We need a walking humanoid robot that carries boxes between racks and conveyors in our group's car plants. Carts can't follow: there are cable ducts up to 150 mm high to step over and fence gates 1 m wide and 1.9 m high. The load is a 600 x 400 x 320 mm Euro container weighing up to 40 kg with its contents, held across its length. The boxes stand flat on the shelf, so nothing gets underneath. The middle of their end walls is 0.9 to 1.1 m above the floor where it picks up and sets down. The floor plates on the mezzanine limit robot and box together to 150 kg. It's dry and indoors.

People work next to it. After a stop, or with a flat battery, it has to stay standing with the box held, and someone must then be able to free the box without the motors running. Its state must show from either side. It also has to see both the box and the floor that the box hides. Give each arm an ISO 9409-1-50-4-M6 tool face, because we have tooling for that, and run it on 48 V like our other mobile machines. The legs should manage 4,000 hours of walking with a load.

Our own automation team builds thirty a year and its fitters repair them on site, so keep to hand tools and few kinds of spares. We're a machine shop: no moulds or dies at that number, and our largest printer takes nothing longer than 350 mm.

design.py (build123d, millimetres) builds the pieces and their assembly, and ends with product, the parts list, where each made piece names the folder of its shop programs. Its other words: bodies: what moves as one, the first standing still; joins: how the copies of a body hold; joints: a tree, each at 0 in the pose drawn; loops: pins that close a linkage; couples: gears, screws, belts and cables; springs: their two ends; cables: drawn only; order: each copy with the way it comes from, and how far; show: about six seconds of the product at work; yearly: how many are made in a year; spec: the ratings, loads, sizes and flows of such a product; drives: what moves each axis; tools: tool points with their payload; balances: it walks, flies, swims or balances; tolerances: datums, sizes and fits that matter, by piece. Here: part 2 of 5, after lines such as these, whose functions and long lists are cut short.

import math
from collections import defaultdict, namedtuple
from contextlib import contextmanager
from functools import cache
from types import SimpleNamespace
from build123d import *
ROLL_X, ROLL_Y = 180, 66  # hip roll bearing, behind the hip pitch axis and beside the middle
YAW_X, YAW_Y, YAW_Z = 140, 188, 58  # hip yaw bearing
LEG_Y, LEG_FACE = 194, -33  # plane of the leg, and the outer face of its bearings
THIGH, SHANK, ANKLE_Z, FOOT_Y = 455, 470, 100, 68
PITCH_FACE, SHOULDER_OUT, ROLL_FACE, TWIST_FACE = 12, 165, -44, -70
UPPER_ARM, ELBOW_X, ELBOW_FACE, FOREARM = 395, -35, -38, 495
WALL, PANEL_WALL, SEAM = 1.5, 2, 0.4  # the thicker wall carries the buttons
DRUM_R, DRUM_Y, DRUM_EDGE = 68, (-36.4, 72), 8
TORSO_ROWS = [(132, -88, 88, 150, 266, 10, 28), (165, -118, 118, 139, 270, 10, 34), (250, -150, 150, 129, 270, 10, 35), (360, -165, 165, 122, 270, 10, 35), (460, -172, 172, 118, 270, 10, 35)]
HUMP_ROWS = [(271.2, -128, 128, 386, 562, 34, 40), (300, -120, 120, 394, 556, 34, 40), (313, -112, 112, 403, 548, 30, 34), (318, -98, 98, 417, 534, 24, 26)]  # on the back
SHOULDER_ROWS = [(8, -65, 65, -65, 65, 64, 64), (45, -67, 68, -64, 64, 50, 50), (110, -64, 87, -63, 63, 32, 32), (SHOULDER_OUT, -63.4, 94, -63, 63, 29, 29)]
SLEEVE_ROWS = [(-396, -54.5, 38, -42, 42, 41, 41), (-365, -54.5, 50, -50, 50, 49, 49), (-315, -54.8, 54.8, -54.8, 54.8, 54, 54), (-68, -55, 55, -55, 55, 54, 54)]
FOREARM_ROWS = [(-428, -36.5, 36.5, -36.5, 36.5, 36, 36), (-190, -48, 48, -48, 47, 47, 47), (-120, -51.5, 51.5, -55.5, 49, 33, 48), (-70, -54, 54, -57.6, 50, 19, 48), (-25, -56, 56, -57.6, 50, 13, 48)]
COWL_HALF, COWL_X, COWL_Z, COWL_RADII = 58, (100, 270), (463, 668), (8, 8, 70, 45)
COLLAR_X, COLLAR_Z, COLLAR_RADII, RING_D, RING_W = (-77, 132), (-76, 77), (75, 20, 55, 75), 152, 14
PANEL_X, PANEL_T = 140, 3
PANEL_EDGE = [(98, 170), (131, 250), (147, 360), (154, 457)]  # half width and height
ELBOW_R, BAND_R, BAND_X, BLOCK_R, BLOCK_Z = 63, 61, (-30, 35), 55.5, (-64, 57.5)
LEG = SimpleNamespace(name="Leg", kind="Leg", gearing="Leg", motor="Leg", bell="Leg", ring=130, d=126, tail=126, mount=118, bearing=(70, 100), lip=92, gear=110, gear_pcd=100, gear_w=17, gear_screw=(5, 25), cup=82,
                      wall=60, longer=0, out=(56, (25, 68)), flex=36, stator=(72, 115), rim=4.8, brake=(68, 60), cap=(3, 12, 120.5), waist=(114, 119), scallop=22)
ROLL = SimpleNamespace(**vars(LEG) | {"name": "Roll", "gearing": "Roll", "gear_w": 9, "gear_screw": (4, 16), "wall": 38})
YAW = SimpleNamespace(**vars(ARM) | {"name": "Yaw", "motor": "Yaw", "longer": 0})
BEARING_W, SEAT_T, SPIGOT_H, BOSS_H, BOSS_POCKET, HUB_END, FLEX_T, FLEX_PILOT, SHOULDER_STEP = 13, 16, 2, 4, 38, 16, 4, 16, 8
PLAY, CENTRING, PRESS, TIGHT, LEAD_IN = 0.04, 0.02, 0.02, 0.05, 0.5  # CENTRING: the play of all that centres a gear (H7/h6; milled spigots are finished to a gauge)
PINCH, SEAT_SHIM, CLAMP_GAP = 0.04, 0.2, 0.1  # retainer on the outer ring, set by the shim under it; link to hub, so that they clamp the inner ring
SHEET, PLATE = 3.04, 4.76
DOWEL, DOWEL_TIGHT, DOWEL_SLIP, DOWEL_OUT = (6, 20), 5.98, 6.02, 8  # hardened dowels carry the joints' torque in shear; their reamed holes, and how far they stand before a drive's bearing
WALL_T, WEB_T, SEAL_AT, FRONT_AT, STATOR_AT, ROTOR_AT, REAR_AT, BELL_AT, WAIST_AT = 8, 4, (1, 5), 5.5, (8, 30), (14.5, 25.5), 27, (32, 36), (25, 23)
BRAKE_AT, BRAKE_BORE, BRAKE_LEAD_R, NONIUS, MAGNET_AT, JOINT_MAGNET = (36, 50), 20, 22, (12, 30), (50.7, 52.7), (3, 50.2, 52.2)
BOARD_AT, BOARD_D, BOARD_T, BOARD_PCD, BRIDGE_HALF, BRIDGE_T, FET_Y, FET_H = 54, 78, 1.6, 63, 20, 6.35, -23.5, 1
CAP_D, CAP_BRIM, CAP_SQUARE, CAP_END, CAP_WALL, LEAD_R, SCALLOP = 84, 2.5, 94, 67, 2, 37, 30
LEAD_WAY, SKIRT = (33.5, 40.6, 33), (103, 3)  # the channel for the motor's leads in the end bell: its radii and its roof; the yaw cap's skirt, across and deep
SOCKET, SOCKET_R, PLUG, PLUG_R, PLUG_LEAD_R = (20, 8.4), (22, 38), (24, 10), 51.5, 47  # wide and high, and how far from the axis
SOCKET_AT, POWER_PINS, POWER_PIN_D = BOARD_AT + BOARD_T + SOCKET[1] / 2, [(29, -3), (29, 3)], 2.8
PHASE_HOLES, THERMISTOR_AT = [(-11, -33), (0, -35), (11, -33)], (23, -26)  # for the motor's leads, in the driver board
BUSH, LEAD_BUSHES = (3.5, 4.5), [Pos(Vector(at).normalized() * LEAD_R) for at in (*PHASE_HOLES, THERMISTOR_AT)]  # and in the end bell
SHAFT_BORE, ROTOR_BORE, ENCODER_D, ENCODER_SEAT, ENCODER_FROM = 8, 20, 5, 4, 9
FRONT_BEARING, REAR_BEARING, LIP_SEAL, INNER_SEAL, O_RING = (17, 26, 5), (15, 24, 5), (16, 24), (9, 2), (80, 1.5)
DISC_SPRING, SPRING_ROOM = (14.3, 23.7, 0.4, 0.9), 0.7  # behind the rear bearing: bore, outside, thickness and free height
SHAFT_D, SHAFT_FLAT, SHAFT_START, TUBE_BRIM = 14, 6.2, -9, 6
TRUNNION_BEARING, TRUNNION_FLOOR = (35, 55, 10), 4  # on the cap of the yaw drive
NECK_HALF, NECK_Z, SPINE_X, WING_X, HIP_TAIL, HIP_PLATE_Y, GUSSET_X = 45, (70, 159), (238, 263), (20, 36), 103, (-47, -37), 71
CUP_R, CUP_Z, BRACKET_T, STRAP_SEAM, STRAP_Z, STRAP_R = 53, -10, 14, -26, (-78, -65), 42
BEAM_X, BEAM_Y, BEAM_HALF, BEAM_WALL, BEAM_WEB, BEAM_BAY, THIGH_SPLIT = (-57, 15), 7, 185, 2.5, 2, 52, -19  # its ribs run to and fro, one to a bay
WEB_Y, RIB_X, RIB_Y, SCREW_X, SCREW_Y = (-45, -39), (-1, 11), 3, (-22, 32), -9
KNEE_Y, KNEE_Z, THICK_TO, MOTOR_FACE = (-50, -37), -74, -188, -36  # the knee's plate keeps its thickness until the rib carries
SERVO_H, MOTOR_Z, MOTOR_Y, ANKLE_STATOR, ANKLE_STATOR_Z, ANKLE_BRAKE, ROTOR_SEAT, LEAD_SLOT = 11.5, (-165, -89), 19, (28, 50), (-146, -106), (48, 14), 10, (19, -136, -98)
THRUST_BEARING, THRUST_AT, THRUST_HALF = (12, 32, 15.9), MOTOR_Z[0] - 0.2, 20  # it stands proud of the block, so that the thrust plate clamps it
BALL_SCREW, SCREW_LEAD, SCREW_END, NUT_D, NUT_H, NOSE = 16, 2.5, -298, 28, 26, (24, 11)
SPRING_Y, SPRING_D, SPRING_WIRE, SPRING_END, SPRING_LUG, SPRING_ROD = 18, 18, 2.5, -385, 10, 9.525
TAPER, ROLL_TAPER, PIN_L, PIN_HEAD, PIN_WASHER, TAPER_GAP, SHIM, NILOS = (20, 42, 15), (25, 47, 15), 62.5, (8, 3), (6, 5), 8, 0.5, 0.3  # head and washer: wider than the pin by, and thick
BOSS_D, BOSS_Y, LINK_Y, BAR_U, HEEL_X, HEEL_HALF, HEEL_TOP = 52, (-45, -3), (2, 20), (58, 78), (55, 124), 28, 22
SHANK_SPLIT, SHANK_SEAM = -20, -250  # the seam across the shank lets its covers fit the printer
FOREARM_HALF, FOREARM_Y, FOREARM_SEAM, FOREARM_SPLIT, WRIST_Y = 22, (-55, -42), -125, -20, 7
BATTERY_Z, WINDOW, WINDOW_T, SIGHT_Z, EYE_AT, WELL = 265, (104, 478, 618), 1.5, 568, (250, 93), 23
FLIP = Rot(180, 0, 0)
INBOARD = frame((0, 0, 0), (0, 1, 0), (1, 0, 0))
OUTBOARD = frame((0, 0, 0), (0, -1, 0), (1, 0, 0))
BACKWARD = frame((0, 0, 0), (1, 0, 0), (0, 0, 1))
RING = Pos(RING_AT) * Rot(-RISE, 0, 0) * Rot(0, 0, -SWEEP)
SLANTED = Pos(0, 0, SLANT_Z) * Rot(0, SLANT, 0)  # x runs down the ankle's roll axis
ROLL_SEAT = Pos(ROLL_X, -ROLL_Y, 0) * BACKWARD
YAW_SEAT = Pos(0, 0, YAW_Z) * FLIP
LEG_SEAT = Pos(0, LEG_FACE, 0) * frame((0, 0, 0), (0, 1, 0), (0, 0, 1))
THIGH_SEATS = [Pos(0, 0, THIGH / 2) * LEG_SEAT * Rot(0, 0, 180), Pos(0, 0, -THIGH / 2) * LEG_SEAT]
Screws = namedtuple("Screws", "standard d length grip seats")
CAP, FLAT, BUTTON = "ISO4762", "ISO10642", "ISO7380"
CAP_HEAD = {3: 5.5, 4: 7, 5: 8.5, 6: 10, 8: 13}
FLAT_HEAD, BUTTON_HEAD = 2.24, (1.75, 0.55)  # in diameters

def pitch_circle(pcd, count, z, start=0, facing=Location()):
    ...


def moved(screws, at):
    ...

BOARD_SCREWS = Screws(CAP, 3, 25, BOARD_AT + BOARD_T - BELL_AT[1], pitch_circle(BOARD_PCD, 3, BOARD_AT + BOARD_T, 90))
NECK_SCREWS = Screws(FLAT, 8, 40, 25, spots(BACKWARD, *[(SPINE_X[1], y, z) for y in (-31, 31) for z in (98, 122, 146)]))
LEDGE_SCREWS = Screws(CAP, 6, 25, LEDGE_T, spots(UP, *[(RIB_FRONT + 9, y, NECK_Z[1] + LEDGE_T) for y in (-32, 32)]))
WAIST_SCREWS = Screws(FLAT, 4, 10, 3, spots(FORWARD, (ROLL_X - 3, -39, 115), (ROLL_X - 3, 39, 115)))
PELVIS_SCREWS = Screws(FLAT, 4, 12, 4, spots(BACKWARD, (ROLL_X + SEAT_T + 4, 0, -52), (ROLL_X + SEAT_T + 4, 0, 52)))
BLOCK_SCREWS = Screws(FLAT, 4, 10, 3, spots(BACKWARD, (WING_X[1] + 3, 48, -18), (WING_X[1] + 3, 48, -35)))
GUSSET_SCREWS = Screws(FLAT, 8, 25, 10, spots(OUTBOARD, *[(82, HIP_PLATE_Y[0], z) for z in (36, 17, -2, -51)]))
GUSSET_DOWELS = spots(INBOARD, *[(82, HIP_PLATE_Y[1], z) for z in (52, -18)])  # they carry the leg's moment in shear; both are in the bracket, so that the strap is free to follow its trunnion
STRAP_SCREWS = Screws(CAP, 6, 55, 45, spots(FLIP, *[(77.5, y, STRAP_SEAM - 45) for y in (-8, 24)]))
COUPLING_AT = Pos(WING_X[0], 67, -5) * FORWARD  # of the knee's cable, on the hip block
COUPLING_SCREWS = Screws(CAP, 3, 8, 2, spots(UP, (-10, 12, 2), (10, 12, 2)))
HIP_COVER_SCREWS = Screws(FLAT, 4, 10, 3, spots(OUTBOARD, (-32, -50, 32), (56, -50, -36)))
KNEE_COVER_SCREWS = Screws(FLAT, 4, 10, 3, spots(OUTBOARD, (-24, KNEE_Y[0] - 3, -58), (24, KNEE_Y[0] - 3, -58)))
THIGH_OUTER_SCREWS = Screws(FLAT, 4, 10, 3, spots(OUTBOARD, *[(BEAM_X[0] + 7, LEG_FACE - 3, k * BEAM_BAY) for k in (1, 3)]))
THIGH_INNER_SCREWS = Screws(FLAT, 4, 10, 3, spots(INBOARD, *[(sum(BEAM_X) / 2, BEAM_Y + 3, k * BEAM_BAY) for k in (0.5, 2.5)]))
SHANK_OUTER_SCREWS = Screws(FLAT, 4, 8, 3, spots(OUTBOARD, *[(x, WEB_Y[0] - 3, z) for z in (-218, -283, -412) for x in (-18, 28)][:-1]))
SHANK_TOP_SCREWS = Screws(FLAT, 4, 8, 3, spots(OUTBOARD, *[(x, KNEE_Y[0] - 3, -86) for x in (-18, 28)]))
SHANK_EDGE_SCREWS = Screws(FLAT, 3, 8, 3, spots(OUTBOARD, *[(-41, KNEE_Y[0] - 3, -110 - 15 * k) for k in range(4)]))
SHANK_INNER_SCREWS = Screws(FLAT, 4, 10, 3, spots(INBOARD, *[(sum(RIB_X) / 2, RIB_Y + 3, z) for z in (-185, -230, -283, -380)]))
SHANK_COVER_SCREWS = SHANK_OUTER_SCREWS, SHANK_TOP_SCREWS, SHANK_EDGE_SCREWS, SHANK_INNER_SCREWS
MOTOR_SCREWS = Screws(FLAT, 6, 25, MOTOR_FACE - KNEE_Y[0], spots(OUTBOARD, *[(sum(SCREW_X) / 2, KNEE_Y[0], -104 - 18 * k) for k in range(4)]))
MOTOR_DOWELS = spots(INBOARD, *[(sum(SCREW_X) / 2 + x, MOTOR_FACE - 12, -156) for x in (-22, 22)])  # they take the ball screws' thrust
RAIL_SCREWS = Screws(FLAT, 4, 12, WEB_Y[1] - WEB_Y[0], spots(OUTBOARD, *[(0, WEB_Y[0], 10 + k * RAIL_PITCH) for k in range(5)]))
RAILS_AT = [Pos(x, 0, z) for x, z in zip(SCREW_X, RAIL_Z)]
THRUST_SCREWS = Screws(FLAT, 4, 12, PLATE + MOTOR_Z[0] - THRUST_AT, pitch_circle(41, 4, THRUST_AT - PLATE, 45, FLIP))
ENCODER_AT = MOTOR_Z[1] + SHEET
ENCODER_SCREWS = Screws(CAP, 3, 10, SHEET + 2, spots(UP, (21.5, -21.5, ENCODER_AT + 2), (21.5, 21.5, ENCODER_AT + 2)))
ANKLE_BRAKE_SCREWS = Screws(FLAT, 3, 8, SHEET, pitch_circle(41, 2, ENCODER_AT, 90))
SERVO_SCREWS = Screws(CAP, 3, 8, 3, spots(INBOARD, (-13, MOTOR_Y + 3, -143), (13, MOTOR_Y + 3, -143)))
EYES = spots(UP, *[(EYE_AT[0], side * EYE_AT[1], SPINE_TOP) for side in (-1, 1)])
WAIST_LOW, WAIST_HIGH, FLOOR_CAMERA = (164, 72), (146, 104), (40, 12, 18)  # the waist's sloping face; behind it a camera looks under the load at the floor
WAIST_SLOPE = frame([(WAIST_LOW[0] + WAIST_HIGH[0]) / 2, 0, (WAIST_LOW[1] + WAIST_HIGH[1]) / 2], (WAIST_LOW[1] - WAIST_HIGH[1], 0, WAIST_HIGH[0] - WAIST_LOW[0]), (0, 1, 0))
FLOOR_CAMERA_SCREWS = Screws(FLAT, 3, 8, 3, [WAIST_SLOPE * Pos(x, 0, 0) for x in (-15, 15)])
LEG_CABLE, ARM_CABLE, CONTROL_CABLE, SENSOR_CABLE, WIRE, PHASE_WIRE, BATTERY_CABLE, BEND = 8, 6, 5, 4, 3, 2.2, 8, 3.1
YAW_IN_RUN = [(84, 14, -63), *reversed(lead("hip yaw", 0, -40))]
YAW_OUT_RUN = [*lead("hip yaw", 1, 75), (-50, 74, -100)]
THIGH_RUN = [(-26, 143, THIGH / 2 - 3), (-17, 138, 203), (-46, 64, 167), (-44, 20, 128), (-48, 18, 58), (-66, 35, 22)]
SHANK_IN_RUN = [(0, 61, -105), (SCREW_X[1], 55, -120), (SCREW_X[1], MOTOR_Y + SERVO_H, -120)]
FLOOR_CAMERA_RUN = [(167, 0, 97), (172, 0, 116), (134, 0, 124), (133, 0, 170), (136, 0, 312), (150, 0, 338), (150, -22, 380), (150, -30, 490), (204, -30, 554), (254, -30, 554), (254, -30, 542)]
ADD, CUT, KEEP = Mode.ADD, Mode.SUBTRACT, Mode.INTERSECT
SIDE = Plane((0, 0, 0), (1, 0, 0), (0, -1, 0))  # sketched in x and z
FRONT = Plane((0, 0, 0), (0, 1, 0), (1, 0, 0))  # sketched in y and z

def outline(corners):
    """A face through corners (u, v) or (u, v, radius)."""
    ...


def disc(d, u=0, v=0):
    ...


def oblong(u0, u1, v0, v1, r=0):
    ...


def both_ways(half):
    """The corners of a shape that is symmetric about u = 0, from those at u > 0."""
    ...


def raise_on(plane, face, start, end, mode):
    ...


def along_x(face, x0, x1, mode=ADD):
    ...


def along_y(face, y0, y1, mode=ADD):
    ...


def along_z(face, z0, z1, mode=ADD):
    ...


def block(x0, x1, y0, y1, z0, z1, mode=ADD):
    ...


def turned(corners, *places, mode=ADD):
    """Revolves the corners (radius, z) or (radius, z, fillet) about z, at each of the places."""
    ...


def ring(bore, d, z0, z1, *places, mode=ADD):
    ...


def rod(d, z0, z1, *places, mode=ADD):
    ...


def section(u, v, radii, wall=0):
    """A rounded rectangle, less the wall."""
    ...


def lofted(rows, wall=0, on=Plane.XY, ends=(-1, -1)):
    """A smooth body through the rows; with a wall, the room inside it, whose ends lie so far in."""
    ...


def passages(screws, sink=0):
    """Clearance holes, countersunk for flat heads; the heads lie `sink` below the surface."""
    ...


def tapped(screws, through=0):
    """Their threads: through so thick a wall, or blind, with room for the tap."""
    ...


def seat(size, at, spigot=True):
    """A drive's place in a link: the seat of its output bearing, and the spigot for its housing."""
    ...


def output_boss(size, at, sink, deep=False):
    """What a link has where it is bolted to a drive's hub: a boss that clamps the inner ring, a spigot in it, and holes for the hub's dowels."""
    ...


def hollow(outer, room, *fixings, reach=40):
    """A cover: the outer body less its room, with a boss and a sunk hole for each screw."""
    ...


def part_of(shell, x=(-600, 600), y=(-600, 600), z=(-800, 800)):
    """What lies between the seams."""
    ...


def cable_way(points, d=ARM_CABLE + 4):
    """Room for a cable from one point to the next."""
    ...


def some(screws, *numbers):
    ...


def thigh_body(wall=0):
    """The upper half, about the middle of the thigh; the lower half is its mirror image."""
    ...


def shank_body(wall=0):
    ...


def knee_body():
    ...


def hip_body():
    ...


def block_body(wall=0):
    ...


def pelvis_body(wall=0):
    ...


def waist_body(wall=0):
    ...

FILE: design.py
@cache
def torso_body(wall=0):
    """With the recess of the chest panel."""
    edge = [(y + wall, z - wall) for y, z in PANEL_EDGE[:-1]] + [(PANEL_EDGE[-1][0] + wall + 0.6, 470)]
    with BuildPart() as body:
        add(lofted(TORSO_ROWS, wall, Plane((0, 0, 0), (0, -1, 0), (0, 0, 1)), (wall, wall)))
        along_x(outline(both_ways(edge)), 100, PANEL_X + PANEL_T + wall, CUT)
    return body.part


@cache
def cowl_body(wall=0):
    middle = section(COWL_X, COWL_Z, COWL_RADII, wall * 1.2)
    collar = section(COLLAR_X, COLLAR_Z, COLLAR_RADII, wall * 1.2)
    left = [SIDE.offset(COWL_HALF) * middle, *[RING * (SIDE.offset(-y) * collar) for y in (26, RING_W / 2 + SEAM + wall)]]
    with BuildPart() as body:
        add(Solid.make_loft([*[w.mirror(Plane.XZ) for w in reversed(left)], *left], ruled=True))
        for x, y, z in (at.position for at in EYES):  # a well round each lifting eye, open upward and to the back
            along_z(oblong(x - WELL - wall, 320, y - WELL - wall, y + WELL + wall, 12 + wall), z + SEAM + WALL - wall, 700, CUT)
    return body.part


@cache
def hump_body(wall=0):
    with BuildPart() as body:
        add(lofted(HUMP_ROWS, wall, FRONT, (-1, 0)).moved(Pos(-wall, 0, 0)))
    return body.part


@cache
def shoulder_body(wall=0):
    _, x0, x1, _, r, edge, _ = SHOULDER_ROWS[-1]
    half = outline([(x0 + wall, 0), (x1 - wall, 0), (x1 - wall, r - wall, edge - wall), (x0 + wall, r - wall, edge - wall)])
    with BuildPart() as body:
        add(lofted(SHOULDER_ROWS, wall, SIDE, (-1, 0)))
        revolve(SIDE.offset(SHOULDER_OUT) * half, Axis((0, -SHOULDER_OUT, 0), (1, 0, 0)), 180)
    return body.part


@cache
def band_body(wall=0):
    with BuildPart() as body:
        along_x(disc(2 * (BAND_R - wall)), -60, 60)
        rod(2 * (SLEEVE_ROWS[-1][4] - wall), TWIST_FACE + 4 - wall, 0)
        block(BAND_X[0] - wall, BAND_X[1] + wall, -70, 70, -80, 70, KEEP)
    return body.part


@cache
def sleeve_body(wall=0):
    with BuildPart() as body:
        add(lofted(SLEEVE_ROWS, wall, ends=(wall, -1)))
    return body.part


@cache
def elbow_body(wall=0):
    r = ELBOW_R - wall
    with BuildPart() as body:
        turned([(0, ELBOW_FACE - 0.5 - wall), (r, ELBOW_FACE - 0.5 - wall), (r, 68 - wall / 8, 25 - wall), (58 - wall, 92 - wall, 9 - wall), (0, 92 - wall)], INBOARD)
    return body.part


@cache
def forearm_body(wall=0):
    r = ELBOW_R - wall
    with BuildPart() as body:
        add(lofted(FOREARM_ROWS, wall, ends=(-1, 0)))
        turned([(0, FOREARM_Y[0] - 3 + wall), (r, FOREARM_Y[0] - 3 + wall, 12 - wall), (r, -30), (0, -30)], INBOARD)
    return body.part


@cache
def wrist_body(wall=0):
    r = 37 - wall
    with BuildPart() as body:
        along_y(outline([(-r, -FOREARM - r, r - 0.5), (r, -FOREARM - r, r - 0.5), (r, -400), (-r, -400)]), -32 + wall, 21.5 + wall)
        fillet(body.faces().sort_by(Axis.Y)[0].edges().sort_by(Axis.Z)[:-1], 25 - wall)
        block(-50, 50, -50, 50, FOREARM_ROWS[0][0] - 1.5 + wall, -390, CUT)
    return body.part


# ---------------------------------------------------------------- Standard parts

def make_screw(standard, d, length):
    r, tip = d / 2, d / 10
    with BuildPart() as screw:
        if standard == CAP:
            head, top, key = CAP_HEAD[d] / 2, d, {3: 2.5, 4: 3, 5: 4, 6: 5, 8: 6}[d]
            turned([(0, -length), (r - tip, -length), (r, tip - length), (r, 0), (head, 0), (head, d - tip), (head - tip, d), (0, d)])
        elif standard == BUTTON:
            head, top, key = BUTTON_HEAD[0] * r, BUTTON_HEAD[1] * d, {8: 5}[d]
            turned([(0, -length), (r - tip, -length), (r, tip - length), (r, 0), (head, 0), (head, top, top - tip), (0, top)])
        else:
            head, top, key = FLAT_HEAD * r, 0, {3: 2, 4: 2.5, 5: 3, 6: 4, 8: 5}[d]
            turned([(0, -length), (r - tip, -length), (r, tip - length), (r, r - head), (head, 0), (0, 0)])
        with BuildSketch(Plane.XY.offset(top)):
            RegularPolygon(key / 2, 6, major_radius=False)
        extrude(amount=-0.45 * d, mode=CUT)
    return screw.part


def make_ring(bore, d, z0, z1):
    with BuildPart() as part:
        ring(bore, d, z0, z1)
    return part.part


def make_race(bearing, outer):
    """One ring of a ball or roller bearing, standing on z = 0."""
    bore, d, width = bearing
    split = bore + (d - bore) * 0.32
    return make_ring(split + 0.1, d, 0, width) if outer else make_ring(bore, split, 0, width)


def make_taper_race(bearing, outer):
    """Cup or cone of a tapered roller bearing; the cup's thick end is at z = 0."""
    bore, r, width = bearing[0] / 2, bearing[1] / 2, bearing[2]
    with BuildPart() as race:
        turned([(r - 5.95, 0), (r, 0), (r, 12), (r - 2.75, 12)] if outer else [(bore, 0), (r - 6, 0), (r - 2.8, 12), (r - 2.8, width), (bore, width)])
    return race.part


def make_nilos_ring(bearing):
    """Clamped on the back of a cone; its edge runs on the cup."""
    bore, r, top = bearing[0] / 2, bearing[1] / 2 - 0.7, bearing[2]
    with BuildPart() as shield:
        turned([(bore, top), (r - NILOS, top), (r - NILOS, 12.05), (r, 12.05), (r, top + NILOS), (bore, top + NILOS)])
    return shield.part


def make_disc_spring():
    """Its rim is drawn as far into the bearing as it is squeezed."""
    bore, d, thick, free = DISC_SPRING
    top = BELL_AT[0] + SPRING_ROOM
    with BuildPart() as spring:
        turned([(bore / 2, top - thick), (d / 2, top - free), (d / 2, top - free + thick), (bore / 2 + 0.3, top), (bore / 2, top)])
    return spring.part


def make_o_ring():
    with BuildPart() as seal:
        Torus(sum(O_RING) / 2, O_RING[1] / 2)
    return seal.part


def make_lock_nut():
    with BuildPart() as nut:
        with BuildSketch():
            RegularPolygon(9, 6, major_radius=False)
            Circle(6, mode=CUT)
        extrude(amount=6)
    return nut.part


# ---------------------------------------------------------------- Rotary drives

def waists(size):
    """Where a housing is turned thin, round its gear and round its motor: diameter, from and to."""
    start, step, end = WAIST_AT[0], size.wall + (WEB_T if size.tail == size.d else WALL_T), size.back + WAIST_AT[1]
    return [(size.waist[0], start, end)] if size.waist[0] == size.waist[1] else [(size.waist[0], start, step), (size.waist[1], step, end)]


def make_housing(size):
    w, r, gear, stator = size.wall, (size.d - CENTRING) / 2, size.gear / 2, size.stator[1] / 2
    seal, bearing, end = LIP_SEAL[1] / 2, (FRONT_BEARING[1] + CENTRING) / 2, size.back + BELL_AT[0]
    boss, web = w + FRONT_AT + FRONT_BEARING[2], min(size.gear_pcd / 2 - size.gear_screws.d, stator - 3)
    with BuildPart() as housing:
        turned([(gear + LEAD_IN, SEAT_T), (r, SEAT_T), (r, end), (stator + LEAD_IN, end), (stator, end - LEAD_IN), (stator, w + WALL_T), (web, w + WALL_T),
                (web, w + WEB_T), (bearing + 3, w + WEB_T), (bearing + 3, boss), (bearing + LEAD_IN, boss), (bearing, boss - LEAD_IN), (bearing, w + FRONT_AT), (seal, w + FRONT_AT), (seal, w + SEAL_AT[0]),
                (seal - 2, w + SEAL_AT[0]), (seal - 2, w), (gear, w), (gear, SEAT_T + LEAD_IN)])
        for d, z0, z1 in waists(size):
            ring(d, size.d, z0, z1, mode=CUT)
        if size.tail < size.d:
            ring(size.tail - CENTRING, size.d, w + WALL_T, end, mode=CUT)
        (front, _, _), (rear, _, rear_from) = waists(size)[0], waists(size)[-1]
        rod(SCALLOP, SEAT_T, WAIST_AT[0], *pitch_circle(front + SCALLOP + 0.4, 12, 0), mode=CUT)  # both flanges are scalloped between their screws
        rod(SCALLOP, rear_from, end, *pitch_circle(rear + SCALLOP + 0.4, 12, 0), mode=CUT)
        tapped(size.mount_screws)
        tapped(size.gear_screws, WALL_T)
        tapped(moved(size.rear_screws, Pos(0, 0, size.back)))
    return housing.part


def make_hub(size):
    r, step, pilot = (size.bearing[0] + PRESS) / 2, (size.bearing[0] + SHOULDER_STEP) / 2, (FLEX_PILOT - CENTRING) / 2
    face = SPIGOT_H + CLAMP_GAP
    with BuildPart() as hub:
        turned([(0, face), (r - LEAD_IN, face), (r, face + LEAD_IN), (r, BEARING_W), (step, BEARING_W), (step, HUB_END), (pilot, HUB_END),
                (pilot, HUB_END + 2.5), (pilot - LEAD_IN, HUB_END + 3), (0, HUB_END + 3)])
        rod(ENCODER_SEAT, 0, HUB_END + 3, mode=CUT)
        rod(size.flex - 14, 0, ENCODER_FROM, mode=CUT)
        tapped(size.out_screws, HUB_END - SPIGOT_H)
        tapped(size.flex_screws, HUB_END - SPIGOT_H)
        rod(DOWEL_TIGHT, 0, DOWEL_OUT + HUB_END, *size.dowels, mode=CUT)
    return hub.part


def make_retainer(size):
    with BuildPart() as retainer:
        ring(size.lip, size.ring, -SHEET, 0)
        rod(size.scallop, -SHEET, 0, *pitch_circle(size.ring - 2, len(size.mount_screws.seats), 0), mode=CUT)
        passages(size.mount_screws._replace(grip=SHEET))
    return retainer.part


def make_seat_shim(size):
    return make_ring(size.lip + 1, size.bearing[1] - 0.2, BEARING_W - PINCH, BEARING_W - PINCH + SEAT_SHIM)


def make_circular_spline(size):
    with BuildPart() as spline:
        ring(size.cup + 0.2, size.gear - CENTRING, size.wall - size.gear_w, size.wall)
        passages(size.gear_screws)
    return spline.part


def make_flexspline(size):
    r, boss, end = size.cup / 2, size.flex / 2 + 7, size.wall - 1
    with BuildPart() as cup:
        turned([(FLEX_PILOT / 2, HUB_END), (boss, HUB_END), (boss, HUB_END + 1), (r, HUB_END + 1), (r, end), (r - 0.8, end), (r - 0.8, HUB_END + 1.8),
                (boss, HUB_END + 1.8), (boss, HUB_END + FLEX_T), (FLEX_PILOT / 2, HUB_END + FLEX_T)])
        passages(size.flex_screws)
    return cup.part


def make_wave_generator(size):
    r, bore = size.cup / 2 - 0.85, SHAFT_D / 2
    with BuildPart() as cam:
        turned([(bore, SHAFT_START), (12, SHAFT_START), (12, -7), (r - 9, -7), (r - 9, SHAFT_START), (r, SHAFT_START), (r, -1), (bore, -1)], Pos(0, 0, size.wall))
        block(SHAFT_FLAT, bore + 1, -4, 4, size.wall + SHAFT_START, size.wall - 1)  # its bore is ordered with a flat
    return cam.part


def make_stator(size):
    """The laminations and both winding heads, potted."""
    bore, r, z0, z1 = size.stator[0] / 2, size.stator[1] / 2 - PLAY / 2, STATOR_AT[0], STATOR_AT[1] + size.longer
    with BuildPart() as stator:
        turned([(bore + 2, z0 + 0.8), (r - 2.5, z0 + 0.8), (r - 2.5, z0), (r, z0), (r, z1 - 5), (r - 2.5, z1 - 5), (r - 2.5, z1, 2), (bore, z1), (bore, z0 + 6), (bore + 2, z0 + 6)])
    return stator.part


def make_rotor(size):
    """Magnets and back iron on a web with a hub."""
    d, z0, z1 = size.stator[0] - 1.4, ROTOR_AT[0], ROTOR_AT[1] + size.longer
    with BuildPart() as rotor:
        ring(ROTOR_BORE, d, z0, z1)
        ring(ROTOR_BORE + 3, d - 2 * size.rim, z0 + 2, z1, mode=CUT)
    return rotor.part


def shaft_seats(size):
    """The ground places of a motor shaft: the seal's track, which is smaller than the seat behind it, and both bearings' seats. Diameter, from and to."""
    return [(LIP_SEAL[0], 0, FRONT_AT), (FRONT_BEARING[0] + PRESS / 2, FRONT_AT, FRONT_AT + FRONT_BEARING[2]), (REAR_BEARING[0] + PRESS / 2, REAR_AT + size.longer, BELL_AT[0] + size.longer)]


def make_motor_shaft(size, stock=0):
    """The wave generator and the brake's hub are driven by flats, and kept on by retaining compound. `stock` is left on the seats for grinding."""
    (track, _, _), (front, _, stop), (rear, rear_from, rear_to) = ((d / 2 + stock, z0, z1) for d, z0, z1 in shaft_seats(size))
    hub, rotor, nonius, bore = (SHAFT_D - PLAY) / 2, (ROTOR_BORE - PLAY) / 2, (NONIUS[0] - PLAY) / 2, SHAFT_BORE / 2
    start, flange, seat_end, step, end = SHAFT_START, ROTOR_AT[0] - 1.2, *(z + size.longer for z in (ROTOR_AT[1], *MAGNET_AT))
    with BuildPart() as shaft:
        turned([(bore, start), (hub - LEAD_IN, start), (hub, start + LEAD_IN), (hub, -1), (track - stock - LEAD_IN, -1), (track, stock * 2), (track, FRONT_AT), (front, FRONT_AT + LEAD_IN),
                (front, stop), (9.5, stop), (9.5, flange, 0.5), (rotor + 1.5, flange), (rotor + 1.5, ROTOR_AT[0]), (rotor, ROTOR_AT[0]), (rotor, seat_end - LEAD_IN), (rotor - LEAD_IN, seat_end), (8.7, seat_end),
                (8.7, rear_from), (rear, rear_from), (rear, rear_to - LEAD_IN - stock), (hub, rear_to), (hub, step), (nonius, step), (nonius, end), (bore, end)])
        for z0, z1 in (start, -1), (BRAKE_AT[0] + size.longer + 1, end):
            block(SHAFT_FLAT - PLAY / 2, SHAFT_D, -SHAFT_D, SHAFT_D, z0, z1, CUT)
        rod(INNER_SEAL[0], start, start + INNER_SEAL[1], mode=CUT)
    return shaft.part


def make_end_bell(size):
    """The rear bearing slides in it, against a disc spring; a spigot centres the brake. The motor's leads run in a channel to their bushes, however the stator is turned."""
    r, pilot, bearing, (z0, z1) = (size.tail - CENTRING) / 2, (size.stator[1] - CENTRING) / 2, (REAR_BEARING[1] + CENTRING) / 2, BELL_AT
    bore, spigot = SHAFT_D / 2 + 0.25, (BRAKE_BORE - PLAY) / 2
    with BuildPart() as bell:
        turned([(bearing + LEAD_IN, REAR_AT), (bearing + 3, REAR_AT), (bearing + 3, z0 - 1.5), (pilot - LEAD_IN, z0 - 1.5), (pilot, z0 - 1), (pilot, z0), (r, z0), (r, z1),
                (spigot, z1), (spigot, z1 + 0.5), (spigot - 0.3, z1 + 0.8), (bore, z1 + 0.8), (bore, z0 + SPRING_ROOM), (bearing, z0 + SPRING_ROOM), (bearing, REAR_AT + LEAD_IN)])
        ring(2 * bearing + 6, 2 * LEAD_WAY[1], z0 - 2, z0, mode=CUT)
        ring(2 * LEAD_WAY[0], max(2 * LEAD_WAY[1], size.stator[1] - 4), z0 - 2, LEAD_WAY[2], mode=CUT)
        if size.bell == "Leg":
            ring(2 * LEAD_WAY[1], size.stator[1] - 4, z0 - 2, z1 - 2, mode=CUT)
        tapped(BOARD_SCREWS, z1 - z0)
        tapped(size.brake_screws, z1 - z0)
        passages(size.rear_screws)
        rod(BUSH[1], z0 - 2, z1, *LEAD_BUSHES, mode=CUT)
    return bell.part


def make_brake(size):
    with BuildPart() as brake:
        ring(BRAKE_BORE, size.brake[0], *BRAKE_AT)
        ring(BRAKE_BORE, size.brake[0] - 16, BRAKE_AT[0] + 2, BRAKE_AT[0] + 4.4, mode=CUT)
        passages(size.brake_screws, 3)
        rod(6.6, *BRAKE_AT, *pitch_circle(BOARD_PCD, 3, 0, 90), mode=CUT)  # the large one's rim has notches, in which the board's spacers stand
    return brake.part


def make_brake_disc(size):
    with BuildPart() as disc_:
        ring(SHAFT_D, 19, BRAKE_AT[0] + 1, BRAKE_AT[0] + 10)
        block(SHAFT_FLAT, SHAFT_D / 2 + 1, -4, 4, BRAKE_AT[0] + 1, BRAKE_AT[0] + 10)
        ring(19, size.brake[0] - 17, BRAKE_AT[0] + 2.2, BRAKE_AT[0] + 4.2)
    return disc_.part


def make_driver_board():
    with BuildPart() as board:
        rod(BOARD_D, 0, BOARD_T)
        rod(3.2, 0, BOARD_T, *pitch_circle(BOARD_PCD, 3, 0, 90), mode=CUT)
        rod(2.4, 0, BOARD_T, *(Pos(*at) for at in PHASE_HOLES), mode=CUT)
        rod(POWER_PIN_D, 0, BOARD_T, *(Pos(side * x, y) for side in (-1, 1) for x, y in POWER_PINS), mode=CUT)
    return board.part


def socket_face(play=0):
    wide, high = (v / 2 + play for v in SOCKET)
    return oblong(-wide, wide, -high, high, 3.2 + play)


def plug_nose(mode):
    """Two of its corners are cut off, as its key."""
    along_x(outline([(-8.5, -3), (6.5, -3), (8.5, -1), (8.5, 1), (6.5, 3), (-8.5, 3)]), SOCKET_R[1] - 9, SOCKET_R[1], mode)


def make_socket():
    with BuildPart() as socket:
        along_x(socket_face(), *SOCKET_R)
        plug_nose(CUT)
    return socket.part


def make_plug():
    """Its collar closes the window in the cap; the lead leaves its hood on either side, or along the drive."""
    (wide, high), hood = PLUG, CAP_D / 2 + 0.2
    with BuildPart() as plug_:
        along_z(oblong(hood, PLUG_R + 1, -wide / 2, wide / 2) & disc(2 * PLUG_R), -high / 2, high / 2)
        along_x(socket_face(), SOCKET_R[1], hood)
        plug_nose(ADD)
    return plug_.part


def make_heat_bridge():
    """Leads the heat of the transistors into the cap."""
    top = CAP_END - CAP_WALL
    with BuildPart() as bridge:
        along_z(oblong(-BRIDGE_HALF, BRIDGE_HALF, -CAP_D / 2, FET_Y + 4) & disc(CAP_D - 2 * CAP_WALL - 0.1), top - BRIDGE_T, top)
    return bridge.part


def make_gap_pad():
    """Drawn a little into the transistors, on which it presses."""
    with BuildPart() as pad:
        block(-BRIDGE_HALF, BRIDGE_HALF, FET_Y - 4, FET_Y + 4, BOARD_AT + BOARD_T + FET_H - 0.3, CAP_END - CAP_WALL - BRIDGE_T)
    return pad.part


def cap_wall(size, screws, end, floor):
    """A brim with a seat for the O-ring, a wall with a window before each socket, and a floor."""
    r, inner, z, brim = CAP_D / 2, CAP_D / 2 - CAP_WALL, BELL_AT[1], BELL_AT[0] + screws.grip
    groove, squeezed = sum(O_RING) / 2 + 1.2, z + 0.8 * O_RING[1]
    turned([(groove, z), (size.tail / 2, z), (size.tail / 2, brim), (r, brim), (r, end - 1), (r - 1, end), (0, end), (0, end - floor), (inner, end - floor), (inner, squeezed), (groove, squeezed)])
    passages(screws)
    along_x(Pos(0, SOCKET_AT) * socket_face(0.2), -r, r, CUT)


def make_cap(size):
    with BuildPart() as cap:
        cap_wall(size, size.cap_screws, CAP_END, CAP_WALL)
        if size.motor == "Leg":
            along_z(oblong(-CAP_SQUARE / 2, CAP_SQUARE / 2, -CAP_SQUARE / 2, CAP_SQUARE / 2), BELL_AT[1], CAP_END, KEEP)
    return cap.part


def make_yaw_cap():
    """Its trunnion runs in the hip's strap, and shares the leg's tilting moment with the output bearing. Its skirt centres it on the end bell."""
    inside, r = CAP_END - CAP_WALL, (TRUNNION_BEARING[0] - CENTRING) / 2
    end = YAW_Z - YAW.back - STRAP_Z[1] + TRUNNION_BEARING[2]
    with BuildPart() as cap:
        cap_wall(YAW, YAW.cap_screws, inside + TRUNNION_FLOOR, TRUNNION_FLOOR)
        turned([(0, inside), (r, inside), (r, end - LEAD_IN), (r - LEAD_IN, end), (0, end)])
        rod(2 * r - 9, inside, end - 2, mode=CUT)
        bore, (d, deep), z = YAW.tail / 2, SKIRT, BELL_AT[1]
        turned([(bore, z + TUBE_BRIM), (bore, z - deep + 0.3), (bore + 0.3, z - deep), (d / 2, z - deep), (d / 2, z + TUBE_BRIM)])
    return cap.part


def make_encoder_shaft(size):
    """Its magnet is sunk in its end, whose chamfer opens the inner seal."""
    (magnet, floor, top), r, seat_r = JOINT_MAGNET, ENCODER_D / 2, (ENCODER_SEAT - PLAY) / 2
    end = size.back + top - 0.5
    with BuildPart() as shaft:
        turned([(0, ENCODER_FROM), (seat_r - 0.3, ENCODER_FROM), (seat_r, ENCODER_FROM + 0.3), (seat_r, HUB_END + 3), (r, HUB_END + 3), (r, end - 1), (r - 0.4, end), (0, end)])
        rod(magnet + 0.1, size.back + floor, end, mode=CUT)
    return shaft.part


# ---------------------------------------------------------------- Hips

ROLL_SEATS = [ROLL_SEAT, Pos(0, 2 * ROLL_Y, 0) * ROLL_SEAT]
ROLL_OUTPUT = Pos(-YAW_X, YAW_Y, 0) * ROLL_SEAT
YAW_IN_HIP = Pos(YAW_X, LEG_Y - YAW_Y, 0)


def make_pelvis():
    r = LEG.ring / 2
    with BuildPart() as pelvis:
        along_x(outline(both_ways([(ROLL_Y + r, -r, r - 0.1), (ROLL_Y + r, r, r - 0.1), (NECK_HALF, r, 12), (NECK_HALF, NECK_Z[1], 8)])), ROLL_X, ROLL_X + SEAT_T)
        along_x(oblong(-NECK_HALF, NECK_HALF, NECK_Z[0] + 7, NECK_Z[1], 8), ROLL_X, SPINE_X[0])
        along_x(oblong(-22, 22, 90, 148, 11), ROLL_X, SPINE_X[0], CUT)
        along_x(oblong(-36, 36, 86, 148, 11), ROLL_X, ROLL_X + 38, CUT)
        for at in ROLL_SEATS:
            seat(ROLL, at)
        tapped(NECK_SCREWS)
        tapped(LEDGE_SCREWS)
        tapped(WAIST_SCREWS)
        tapped(PELVIS_SCREWS, SEAT_T)
    return pelvis.part


def make_pelvis_cover():
    with BuildPart() as cover:
        hollow(pelvis_body(), pelvis_body(WALL), PELVIS_SCREWS, reach=70)
        rod(13, -PELVIS_SCREWS.grip, 8, *PELVIS_SCREWS.seats)
        passages(PELVIS_SCREWS, 70)
        rod(CAP_D + 3.5, 60, 100, *ROLL_SEATS, mode=CUT)
        block(ROLL_X, SPINE_X[0] + 1, -NECK_HALF - 1, NECK_HALF + 1, NECK_Z[0], 100, CUT)
    return cover.part


def make_waist_cover():
    with BuildPart() as cover:
        hollow(waist_body(), waist_body(WALL), WAIST_SCREWS)
        rod(13, -WAIST_SCREWS.grip, 2, *WAIST_SCREWS.seats)
        passages(WAIST_SCREWS, 40)
        wide, _, high = FLOOR_CAMERA
        raise_on(Plane(WAIST_SLOPE), oblong(-wide / 2 - 1, wide / 2 + 1, -high / 2 - 1, high / 2 + 1, 3), -FLOOR_CAMERA_SCREWS.grip, -0.5, ADD)
        raise_on(Plane(WAIST_SLOPE), oblong(-10.5, 10.5, -6, 6, 3), -FLOOR_CAMERA_SCREWS.grip, 1, CUT)
        passages(FLOOR_CAMERA_SCREWS)
        cable_way(FLOOR_CAMERA_RUN[1:3], WIRE + 3)
    return cover.part

def make_floor_camera():
    (wide, deep, high), face = FLOOR_CAMERA, -FLOOR_CAMERA_SCREWS.grip
    with BuildPart() as camera:
        raise_on(Plane(WAIST_SLOPE), oblong(-wide / 2, wide / 2, -high / 2, high / 2, 3), face - deep, face, ADD)
        rod(6, face - 1, face, *[WAIST_SLOPE * Pos(x, 0, 0) for x in (-4, 4)], mode=CUT)
        rod(3, -FLOOR_CAMERA_SCREWS.length - 2, face, *FLOOR_CAMERA_SCREWS.seats, mode=CUT)
    return camera.part


def make_hip_block():
    """Carries the yaw drive, in a cup that centres its housing, on the hub of the roll drive."""
    r, (x0, x1), half, under = CUP_R, WING_X, 42, YAW_Z - SEAT_T
    end = YAW_Y - ROLL_Y + half
    with BuildPart() as hip:
        block(x0, x1, 30, end, -half, CUP_Z)
        rod(SKIRT[0] + 1, -half, CUP_Z, mode=CUT)
        along_z(outline([(-r, -r, r - 0.1), (r, -r, r - 0.1), (r, 16.7, r - 0.1), (x1, 41, 10), (x1, end), (x0, end), (x0, r, 11), (-r, r, r - 0.1)]), CUP_Z, YAW_Z)
        along_x(outline([(-r, -half), (end, -half, half - 1), (end, half, half - 1), (88, half), (88, YAW_Z), (-r, YAW_Z)]), -r, r, KEEP)
        rod(YAW.d, CUP_Z, under, mode=CUT)
        block(-r, r, -r, -20, CUP_Z, under - 20, CUT)
        seat(YAW, YAW_SEAT, spigot=False)
        output_boss(ROLL, ROLL_OUTPUT, 15)
        tapped(BLOCK_SCREWS)
        tapped(moved(COUPLING_SCREWS, COUPLING_AT))
    return hip.part


def make_block_cover():
    with BuildPart() as cover:
        hollow(block_body(), block_body(WALL), BLOCK_SCREWS)
        block(7, WING_X[1], 28, 70, -43, 70, CUT)
        rod(SKIRT[0] + 1, -40, 70, mode=CUT)
        rod(CAP_D + 1, -70, -40, mode=CUT)
        for run in YAW_IN_RUN[1:], YAW_OUT_RUN[:2]:
            cable_way(run, LEG_CABLE + 2)
    return cover.part


def hip_wall(z0, z1):
    """The back of the clevis, between the hip block and the thigh."""
    block(GUSSET_X, HIP_TAIL - 2, HIP_PLATE_Y[1], YAW_IN_HIP.position.Y + 28, z0, z1)
    rod(2 * BLOCK_R + 4, z0, z1, YAW_IN_HIP, mode=CUT)


def hip_arm(r, z0, z1):
    """One arm of the clevis, round the yaw axis."""
    x, y, _ = YAW_IN_HIP.position
    along_z(outline([(GUSSET_X, HIP_PLATE_Y[1]), (x + r, HIP_PLATE_Y[1], r - 1), (x + r, y + r, r - 1), (GUSSET_X + 25, y + r, 20), (GUSSET_X, y + 28)]), z0, z1)


def make_hip_bracket():
    """The upper half of the clevis, on the hub of the yaw drive."""
    top = YAW_Z + BOSS_H
    with BuildPart() as bracket:
        hip_wall(STRAP_SEAM, top)
        hip_arm(STRAP_R + 1, top, top + BRACKET_T)
        output_boss(YAW, YAW_IN_HIP * YAW_SEAT, BRACKET_T - 1)
        tapped(some(GUSSET_SCREWS, 0, 1, 2))
        tapped(STRAP_SCREWS)
        rod(8, 0, 10, *GUSSET_DOWELS, mode=CUT)
    return bracket.part


def make_hip_strap():
    """The lower half, with the bearing for the yaw drive's trunnion."""
    (low, top), (_, d, width) = STRAP_Z, TRUNNION_BEARING
    r = (d - PRESS) / 2
    with BuildPart() as strap:
        hip_wall(top, STRAP_SEAM)
        hip_arm(STRAP_R, low, top)
        turned([(0, top), (r + LEAD_IN, top), (r, top - LEAD_IN), (r, top - width), (r - 3, top - width), (r - 3, top - width - 1), (0, top - width - 1)], YAW_IN_HIP, mode=CUT)
        passages(STRAP_SCREWS, 8)
        tapped(some(GUSSET_SCREWS, 3))
    return strap.part


def make_hip_plate():
    with BuildPart() as plate:
        along_y(outline([(-42, -42, 41), (50, -46, 20), (68, -62, 10), (HIP_TAIL - 3, -62, 4), (HIP_TAIL - 3, 64, 10), (68, 64, 10), (50, 48, 20), (-42, 42, 16)]), *HIP_PLATE_Y)
        output_boss(LEG, LEG_SEAT, 9)
        passages(GUSSET_SCREWS)
        rod(8 + CENTRING, -10, 0, *GUSSET_DOWELS, mode=CUT)
        tapped(HIP_COVER_SCREWS, 10)
    return plate.part


def make_coupling():
    with BuildPart() as coupling:
        along_x(oblong(-7, 7, 0, 14, 3), -20, 20)
        block(-15, 15, 0, 16, 0, 2)
        passages(COUPLING_SCREWS)
    return coupling.part


def make_hip_cover():
    with BuildPart() as cover:
        add(hip_body())
        along_y(outline([(-DRUM_R + 3, -63, 62.9), (HIP_TAIL - 2, -63, 3), (HIP_TAIL - 2, 66, 11), (-DRUM_R + 3, 66, 64)]), HIP_PLATE_Y[0], -30, CUT)
        passages(HIP_COVER_SCREWS)
    return cover.part


# ---------------------------------------------------------------- Thigh, about its middle: it serves either side, turned end for end

def both_ends(screws):
    return screws._replace(seats=[*screws.seats, *(Pos(0, 0, -2 * at.position.Z) * at for at in screws.seats)])


def make_thigh_frame():
    (x0, x1), face = BEAM_X, LEG_FACE
    with BuildPart() as thigh:
        with BuildSketch() as plate:
            add([disc(LEG.ring, 0, THIGH / 2), disc(LEG.ring, 0, -THIGH / 2), oblong(x0, x1, -THIGH / 2, THIGH / 2)])
            fillet([v for v in plate.vertices() if min(abs(v.X - x0), abs(v.X - x1)) < 0.1], 12)
        along_y(plate.sketch, face, face + SEAT_T)
        block(x0, x1, face, BEAM_Y, -BEAM_HALF, BEAM_HALF)
        rod(LEG.d + 2, SEAT_T, BEAM_Y - face, *THIGH_SEATS, mode=CUT)
        front, rear, bay, rib = x0 + BEAM_WALL, x1 - BEAM_WALL, BEAM_BAY, 1.3  # rib: half its width along the beam
        with BuildSketch() as pockets:
            for k in range(-2, 3):
                tip, base, way = (front, rear, 1) if k % 2 else (rear, front, -1)
                add(outline([(tip + way * rib * (rear - front) / bay, k * bay, 11 if k % 2 else 7), (base, (k - 1) * bay + rib, 7), (base, (k + 1) * bay - rib, 7)]))
            for way in -1, 1:
                add(outline([(front + 2, way * (3 * bay + 3), 7), (rear, way * (2 * bay + rib), 7), (rear, way * (3 * bay + 3), 7)]))
            bosses = [Vector(at.position.X, at.position.Z) for at in both_ends(THIGH_INNER_SCREWS).seats]
            add([disc(8, at.X, at.Y) for at in bosses], mode=CUT)
            fillet([v for v in pockets.vertices() if any(abs((Vector(v) - at).length - 4) < 0.01 for at in bosses) and abs(v.Y % bay - bay / 2) > 0.01], 7)
        along_y(pockets.sketch, face + BEAM_WEB, BEAM_Y, CUT)
        for at in THIGH_SEATS:
            seat(LEG, at)
        for way in -1, 1:  # the outer halves of both rings are scalloped
            rod(SCALLOP, face, face + SEAT_T, *[Pos(0, 0, way * THIGH / 2) * INBOARD * at for at in pitch_circle(LEG.waist[0] + SCALLOP + 2, 12, 0) if way * at.position.Y < 1], mode=CUT)
        for screws in THIGH_OUTER_SCREWS, THIGH_INNER_SCREWS:
            tapped(both_ends(screws))
    return thigh.part


def thigh_cover(screws, y0, y1):
    # Half of the thigh's length, which fits the printer
    hollow(thigh_body(), thigh_body(WALL), screws)
    block(-100, 100, y0, y1, SEAM / 2, THIGH, KEEP)
    rod(LEG.ring + 1.2, -10, 2, THIGH_SEATS[0], mode=CUT)
    rod(CAP_D + 3.5, LEG.back, LEG.back + CAP_END, THIGH_SEATS[0], mode=CUT)


def make_thigh_outer_cover():
    with BuildPart() as cover:
        thigh_cover(THIGH_OUTER_SCREWS, -60, THIGH_SPLIT)
    return cover.part


def make_thigh_inner_cover():
    with BuildPart() as cover:
        thigh_cover(THIGH_INNER_SCREWS, THIGH_SPLIT + SEAM, 80)
        for run in THIGH_RUN[2:4], THIGH_RUN[4:]:
            cable_way(run, LEG_CABLE + 4)
    return cover.part


# ---------------------------------------------------------------- Shank

SCREW_AT = [Pos(SCREW_X[0], SCREW_Y, 0), Pos(SCREW_X[1], SCREW_Y, 0) * Rot(0, 0, 180)]
PITCH_PIN = Pos(0, LINK_Y[1], 0) * OUTBOARD
ROLL_PIN = SLANTED * Pos(BAR_U[0], 0, 0) * BACKWARD
CUP_SEAT, ROLL_CUP_SEAT = (bearing[1] - 2 * PRESS for bearing in (TAPER, ROLL_TAPER))
TAPERS_AT = (PIN_L + SHIM - NILOS - 2 * TAPER[2] - TAPER_GAP, PIN_L + SHIM - NILOS - TAPER[2])
TAPER_PLACES = [Pos(0, 0, TAPERS_AT[0] + TAPER[2]) * FLIP, Pos(0, 0, TAPERS_AT[1])]


def taper_seats(d, at, outside):
    """Two cups, back to back on a shoulder."""
    r, first, second = d / 2, TAPERS_AT[0] + TAPER[2], TAPERS_AT[1]
    turned([(0, TAPERS_AT[0] - 2), (r, TAPERS_AT[0] - 2), (r, first), (r - 3, first), (r - 3, second), (r, second), (r, PIN_L + outside), (0, PIN_L + outside)], at, mode=CUT)


def make_shank_frame():
    r, (outer, inner) = BOSS_D / 2, WEB_Y
    with BuildPart() as shank:
        along_y(outline([(-36, 41, 36), (-50, -20, 40), (-50, -165, 40), (-36, -245, 40), (-36, -402, 20), (-31, -441, 6), (-r, -450, 10), (-r, -SHANK - r, r - 0.1), (r, -SHANK - r, r - 0.1), (r, -446, 10),
                         (46, -420, 14), (49, -380, 20), (52, -75, 30), (44, -50, 30), (47, -10, 30), (36, 41, 36)]), KNEE_Y[0], MOTOR_FACE + 6)
        block(-60, 60, KNEE_Y[0], outer, -600, THICK_TO, CUT)
        block(-60, 60, KNEE_Y[1], 0, KNEE_Z + 4, 60, CUT)
        block(-60, 60, MOTOR_FACE, 0, MOTOR_Z[0] - 1, 60, CUT)
        block(-60, 60, inner, 0, -600, -400, CUT)
        for x0, x1 in (-70, RIB_X[0]), (RIB_X[1], 70):  # the web stays thick where the rib begins
            along_y(oblong(x0, x1, -600, -186, 7), inner, 0, CUT)
        along_y(outline([(RIB_X[0], -172, 3), (RIB_X[0], -SHANK), (RIB_X[1], -SHANK), (RIB_X[1], -172, 3)]), inner, RIB_Y)
        block(-30, 30, BOSS_Y[1], 10, -SHANK - r, -395, CUT)
        with BuildSketch() as boss:
            add([disc(BOSS_D, 0, -SHANK), oblong(*RIB_X, -SHANK, -400)])
            fillet([v for v in boss.vertices() if -SHANK < v.Y < -410], 7)
        along_y(boss.sketch, *BOSS_Y)
        output_boss(LEG, LEG_SEAT, 12)
        taper_seats(CUP_SEAT, Pos(0, 0, -SHANK) * PITCH_PIN, 3)
        passages(MOTOR_SCREWS)
        rod(DOWEL_SLIP, -2, DOWEL[1], *MOTOR_DOWELS, mode=CUT)
        for at in RAILS_AT:
            passages(moved(RAIL_SCREWS, at))
        tapped(SHANK_OUTER_SCREWS, MOTOR_FACE - outer)
        for screws in KNEE_COVER_SCREWS, SHANK_TOP_SCREWS, SHANK_EDGE_SCREWS, SHANK_INNER_SCREWS:
            tapped(screws)
    return shank.part


def make_knee_cover():
    with BuildPart() as cover:
        add(knee_body())
        along_y(oblong(-53, 53.5, -90, 54, 30), KNEE_Y[0], -37.2, CUT)
        block(-53, 53.5, KNEE_Y[0], 50, -90, -25, CUT)
        passages(KNEE_COVER_SCREWS)
    return cover.part


@cache
def shank_shell():
    with BuildPart() as shell:
        hollow(shank_body(), shank_body(WALL), *SHANK_COVER_SCREWS)
        block(-51, 53, KNEE_Y[0] - 0.2, SHANK_SPLIT + SEAM / 2, -80, -70, CUT)
        along_y(outline([(-80, -100), (-52, -100, 8), (-52, -70), (-80, -70)]), -60, 60, CUT)  # the notch under the knee
        along_y(outline([(-80, -412), (-28, -412, 12), (-28, -490), (-80, -490)]), -60, 60, CUT)  # room for the front link
        block(-80, -28, SHANK_SPLIT + SEAM / 2, 12, -420, -378, CUT)
        block(-80, 80, SHANK_SPLIT - 7.5, 60, -490, -400, CUT)
        rod(TAPER[0] + PIN_WASHER[0] + 10, -55, -40, Pos(0, 0, -SHANK) * INBOARD, mode=CUT)
        along_y(disc(BOSS_D + 2, 0, -SHANK), WEB_Y[0] - 0.4, 0, CUT)
        cable_way(SHANK_IN_RUN[1:], LEG_CABLE + 4)
    return shell.part


def shank_cover(inner, upper):
    return part_of(shank_shell(), y=(SHANK_SPLIT + SEAM, 60) if inner else (-60, SHANK_SPLIT), z=(SHANK_SEAM, 0) if upper else (-500, SHANK_SEAM - SEAM))


def make_calf_outer_cover():
    return shank_cover(False, True)


def make_calf_inner_cover():
    return shank_cover(True, True)


def make_shin_outer_cover():
    return shank_cover(False, False)


def make_shin_inner_cover():
    return shank_cover(True, False)


def motor_outline(inner=MOTOR_Y):
    reach = ANKLE_STATOR[1] / 2 + 2.5
    x0, x1 = SCREW_X[0] - reach, SCREW_X[1] + reach
    return outline([(x0, MOTOR_FACE, 22), (x1, MOTOR_FACE, 22), (x1, inner, 12), (x0, inner, 12)])


def make_motor_block():
    (low, high), r, bearing, shoulder = MOTOR_Z, ANKLE_STATOR[1] / 2, THRUST_BEARING[1] / 2, THRUST_AT + THRUST_BEARING[2]
    with BuildPart() as motors:
        along_z(motor_outline(), low, high)
        along_z(motor_outline(MOTOR_Y + 6), low, low + 15)  # takes the spring's rod at either end
        turned([(0, low), (bearing + LEAD_IN, low), (bearing, low + LEAD_IN), (bearing, shoulder), (bearing - 1.5, shoulder),
                (bearing - 1.5, ANKLE_STATOR_Z[0]), (r, ANKLE_STATOR_Z[0]), (r, high - LEAD_IN), (r + LEAD_IN, high), (0, high)], *SCREW_AT, mode=CUT)
        along_y(Pos(sum(SCREW_X) / 2, 0) * oblong(-LEAD_SLOT[0] / 2, LEAD_SLOT[0] / 2, *LEAD_SLOT[1:], 6.9), SCREW_Y, MOTOR_Y, CUT)  # for the leads of both motors and brakes
        for x0, x1 in (-70, SCREW_X[0] - THRUST_HALF), (SCREW_X[1] + THRUST_HALF, 80):
            block(x0, x1, -50, 50, low, low + 15, CUT)
        tapped(MOTOR_SCREWS)
        rod(DOWEL_TIGHT, 0, DOWEL[1] + 1, *MOTOR_DOWELS, mode=CUT)
        for at, x in zip(SCREW_AT, SCREW_X):
            tapped(moved(THRUST_SCREWS, at))
            tapped(moved(ENCODER_SCREWS, at))
            tapped(moved(SERVO_SCREWS, Pos(x, 0, 0)))
            tapped(Screws(CAP, 6, 8, 0, [Pos(x, SPRING_Y, low) * FLIP]))
    return motors.part


def make_thrust_plate():
    with BuildPart() as plate:
        along_z(oblong(-THRUST_HALF, THRUST_HALF, -THRUST_HALF, THRUST_HALF, 4), THRUST_AT - PLATE, THRUST_AT)
        rod(26, THRUST_AT - PLATE, THRUST_AT, mode=CUT)
        passages(THRUST_SCREWS._replace(grip=PLATE))
    return plate.part


def make_brake_plate():
    """Closes the motor block; both brakes hang under it, and both encoders lie on it."""
    with BuildPart() as plate:
        along_z(motor_outline(), MOTOR_Z[1], ENCODER_AT)
        for at in SCREW_AT:
            rod(12, MOTOR_Z[1], ENCODER_AT, at, mode=CUT)
            passages(moved(ENCODER_SCREWS, at))
            passages(moved(ANKLE_BRAKE_SCREWS, at))
    return plate.part


def make_ankle_brake():
    (d, high), top = ANKLE_BRAKE, MOTOR_Z[1]
    with BuildPart() as brake:
        ring(17, d, top - high, top)
        ring(17, d - 12, top - high + 2, top - high + 4.4, mode=CUT)
        rod(3, -ANKLE_BRAKE_SCREWS.length - 2, 0, *ANKLE_BRAKE_SCREWS.seats, mode=CUT)
    return brake.part


def make_ankle_brake_disc():
    d, low = ANKLE_BRAKE[0], MOTOR_Z[1] - ANKLE_BRAKE[1]
    with BuildPart() as disc_:
        ring(ROTOR_SEAT, 16, low, low + 10)
        block(ROTOR_SEAT / 2 - 1, ROTOR_SEAT / 2 + 1, -3.5, 3.5, low, low + 10)
        ring(16, d - 13, low + 2.2, low + 4.2)
    return disc_.part


def make_ball_screw():
    """With its ends as ordered: bearing seat, M12 x 1, the rotor's seat, and a flat for the brake."""
    with BuildPart() as screw:
        rod(BALL_SCREW, SCREW_END, THRUST_AT)
        rod(THRUST_BEARING[0], THRUST_AT, ANKLE_STATOR_Z[0] + 5)
        rod(ROTOR_SEAT - PLAY, ANKLE_STATOR_Z[0], MOTOR_Z[1])
        block((ROTOR_SEAT - PLAY) / 2 - 1, ROTOR_SEAT, -5, 5, MOTOR_Z[1] - ANKLE_BRAKE[1], MOTOR_Z[1], CUT)
    return screw.part


def make_ball_nut():
    with BuildPart() as nut:
        ring(BALL_SCREW + 0.1, NUT_D, 0, NUT_H)
        ring(BALL_SCREW + 0.1, NOSE[0], -NOSE[1], 0)
    return nut.part


def make_ankle_encoder():
    with BuildPart() as encoder:
        along_z(outline([(-12, -12, 5), (25.5, -26, 4), (25.5, 26, 4), (-12, 12, 5)]), ENCODER_AT, ENCODER_AT + 2)
        block(-8, 8, -8, 8, ENCODER_AT + 2, ENCODER_AT + 6)
        passages(ENCODER_SCREWS)
    return encoder.part


def make_servo_drive():
    with BuildPart() as drive:
        block(-17.5, 17.5, MOTOR_Y, MOTOR_Y + 3, -148, -102)
        block(-15, 15, MOTOR_Y, MOTOR_Y + SERVO_H, -138, -104)
        passages(SERVO_SCREWS)
    return drive.part
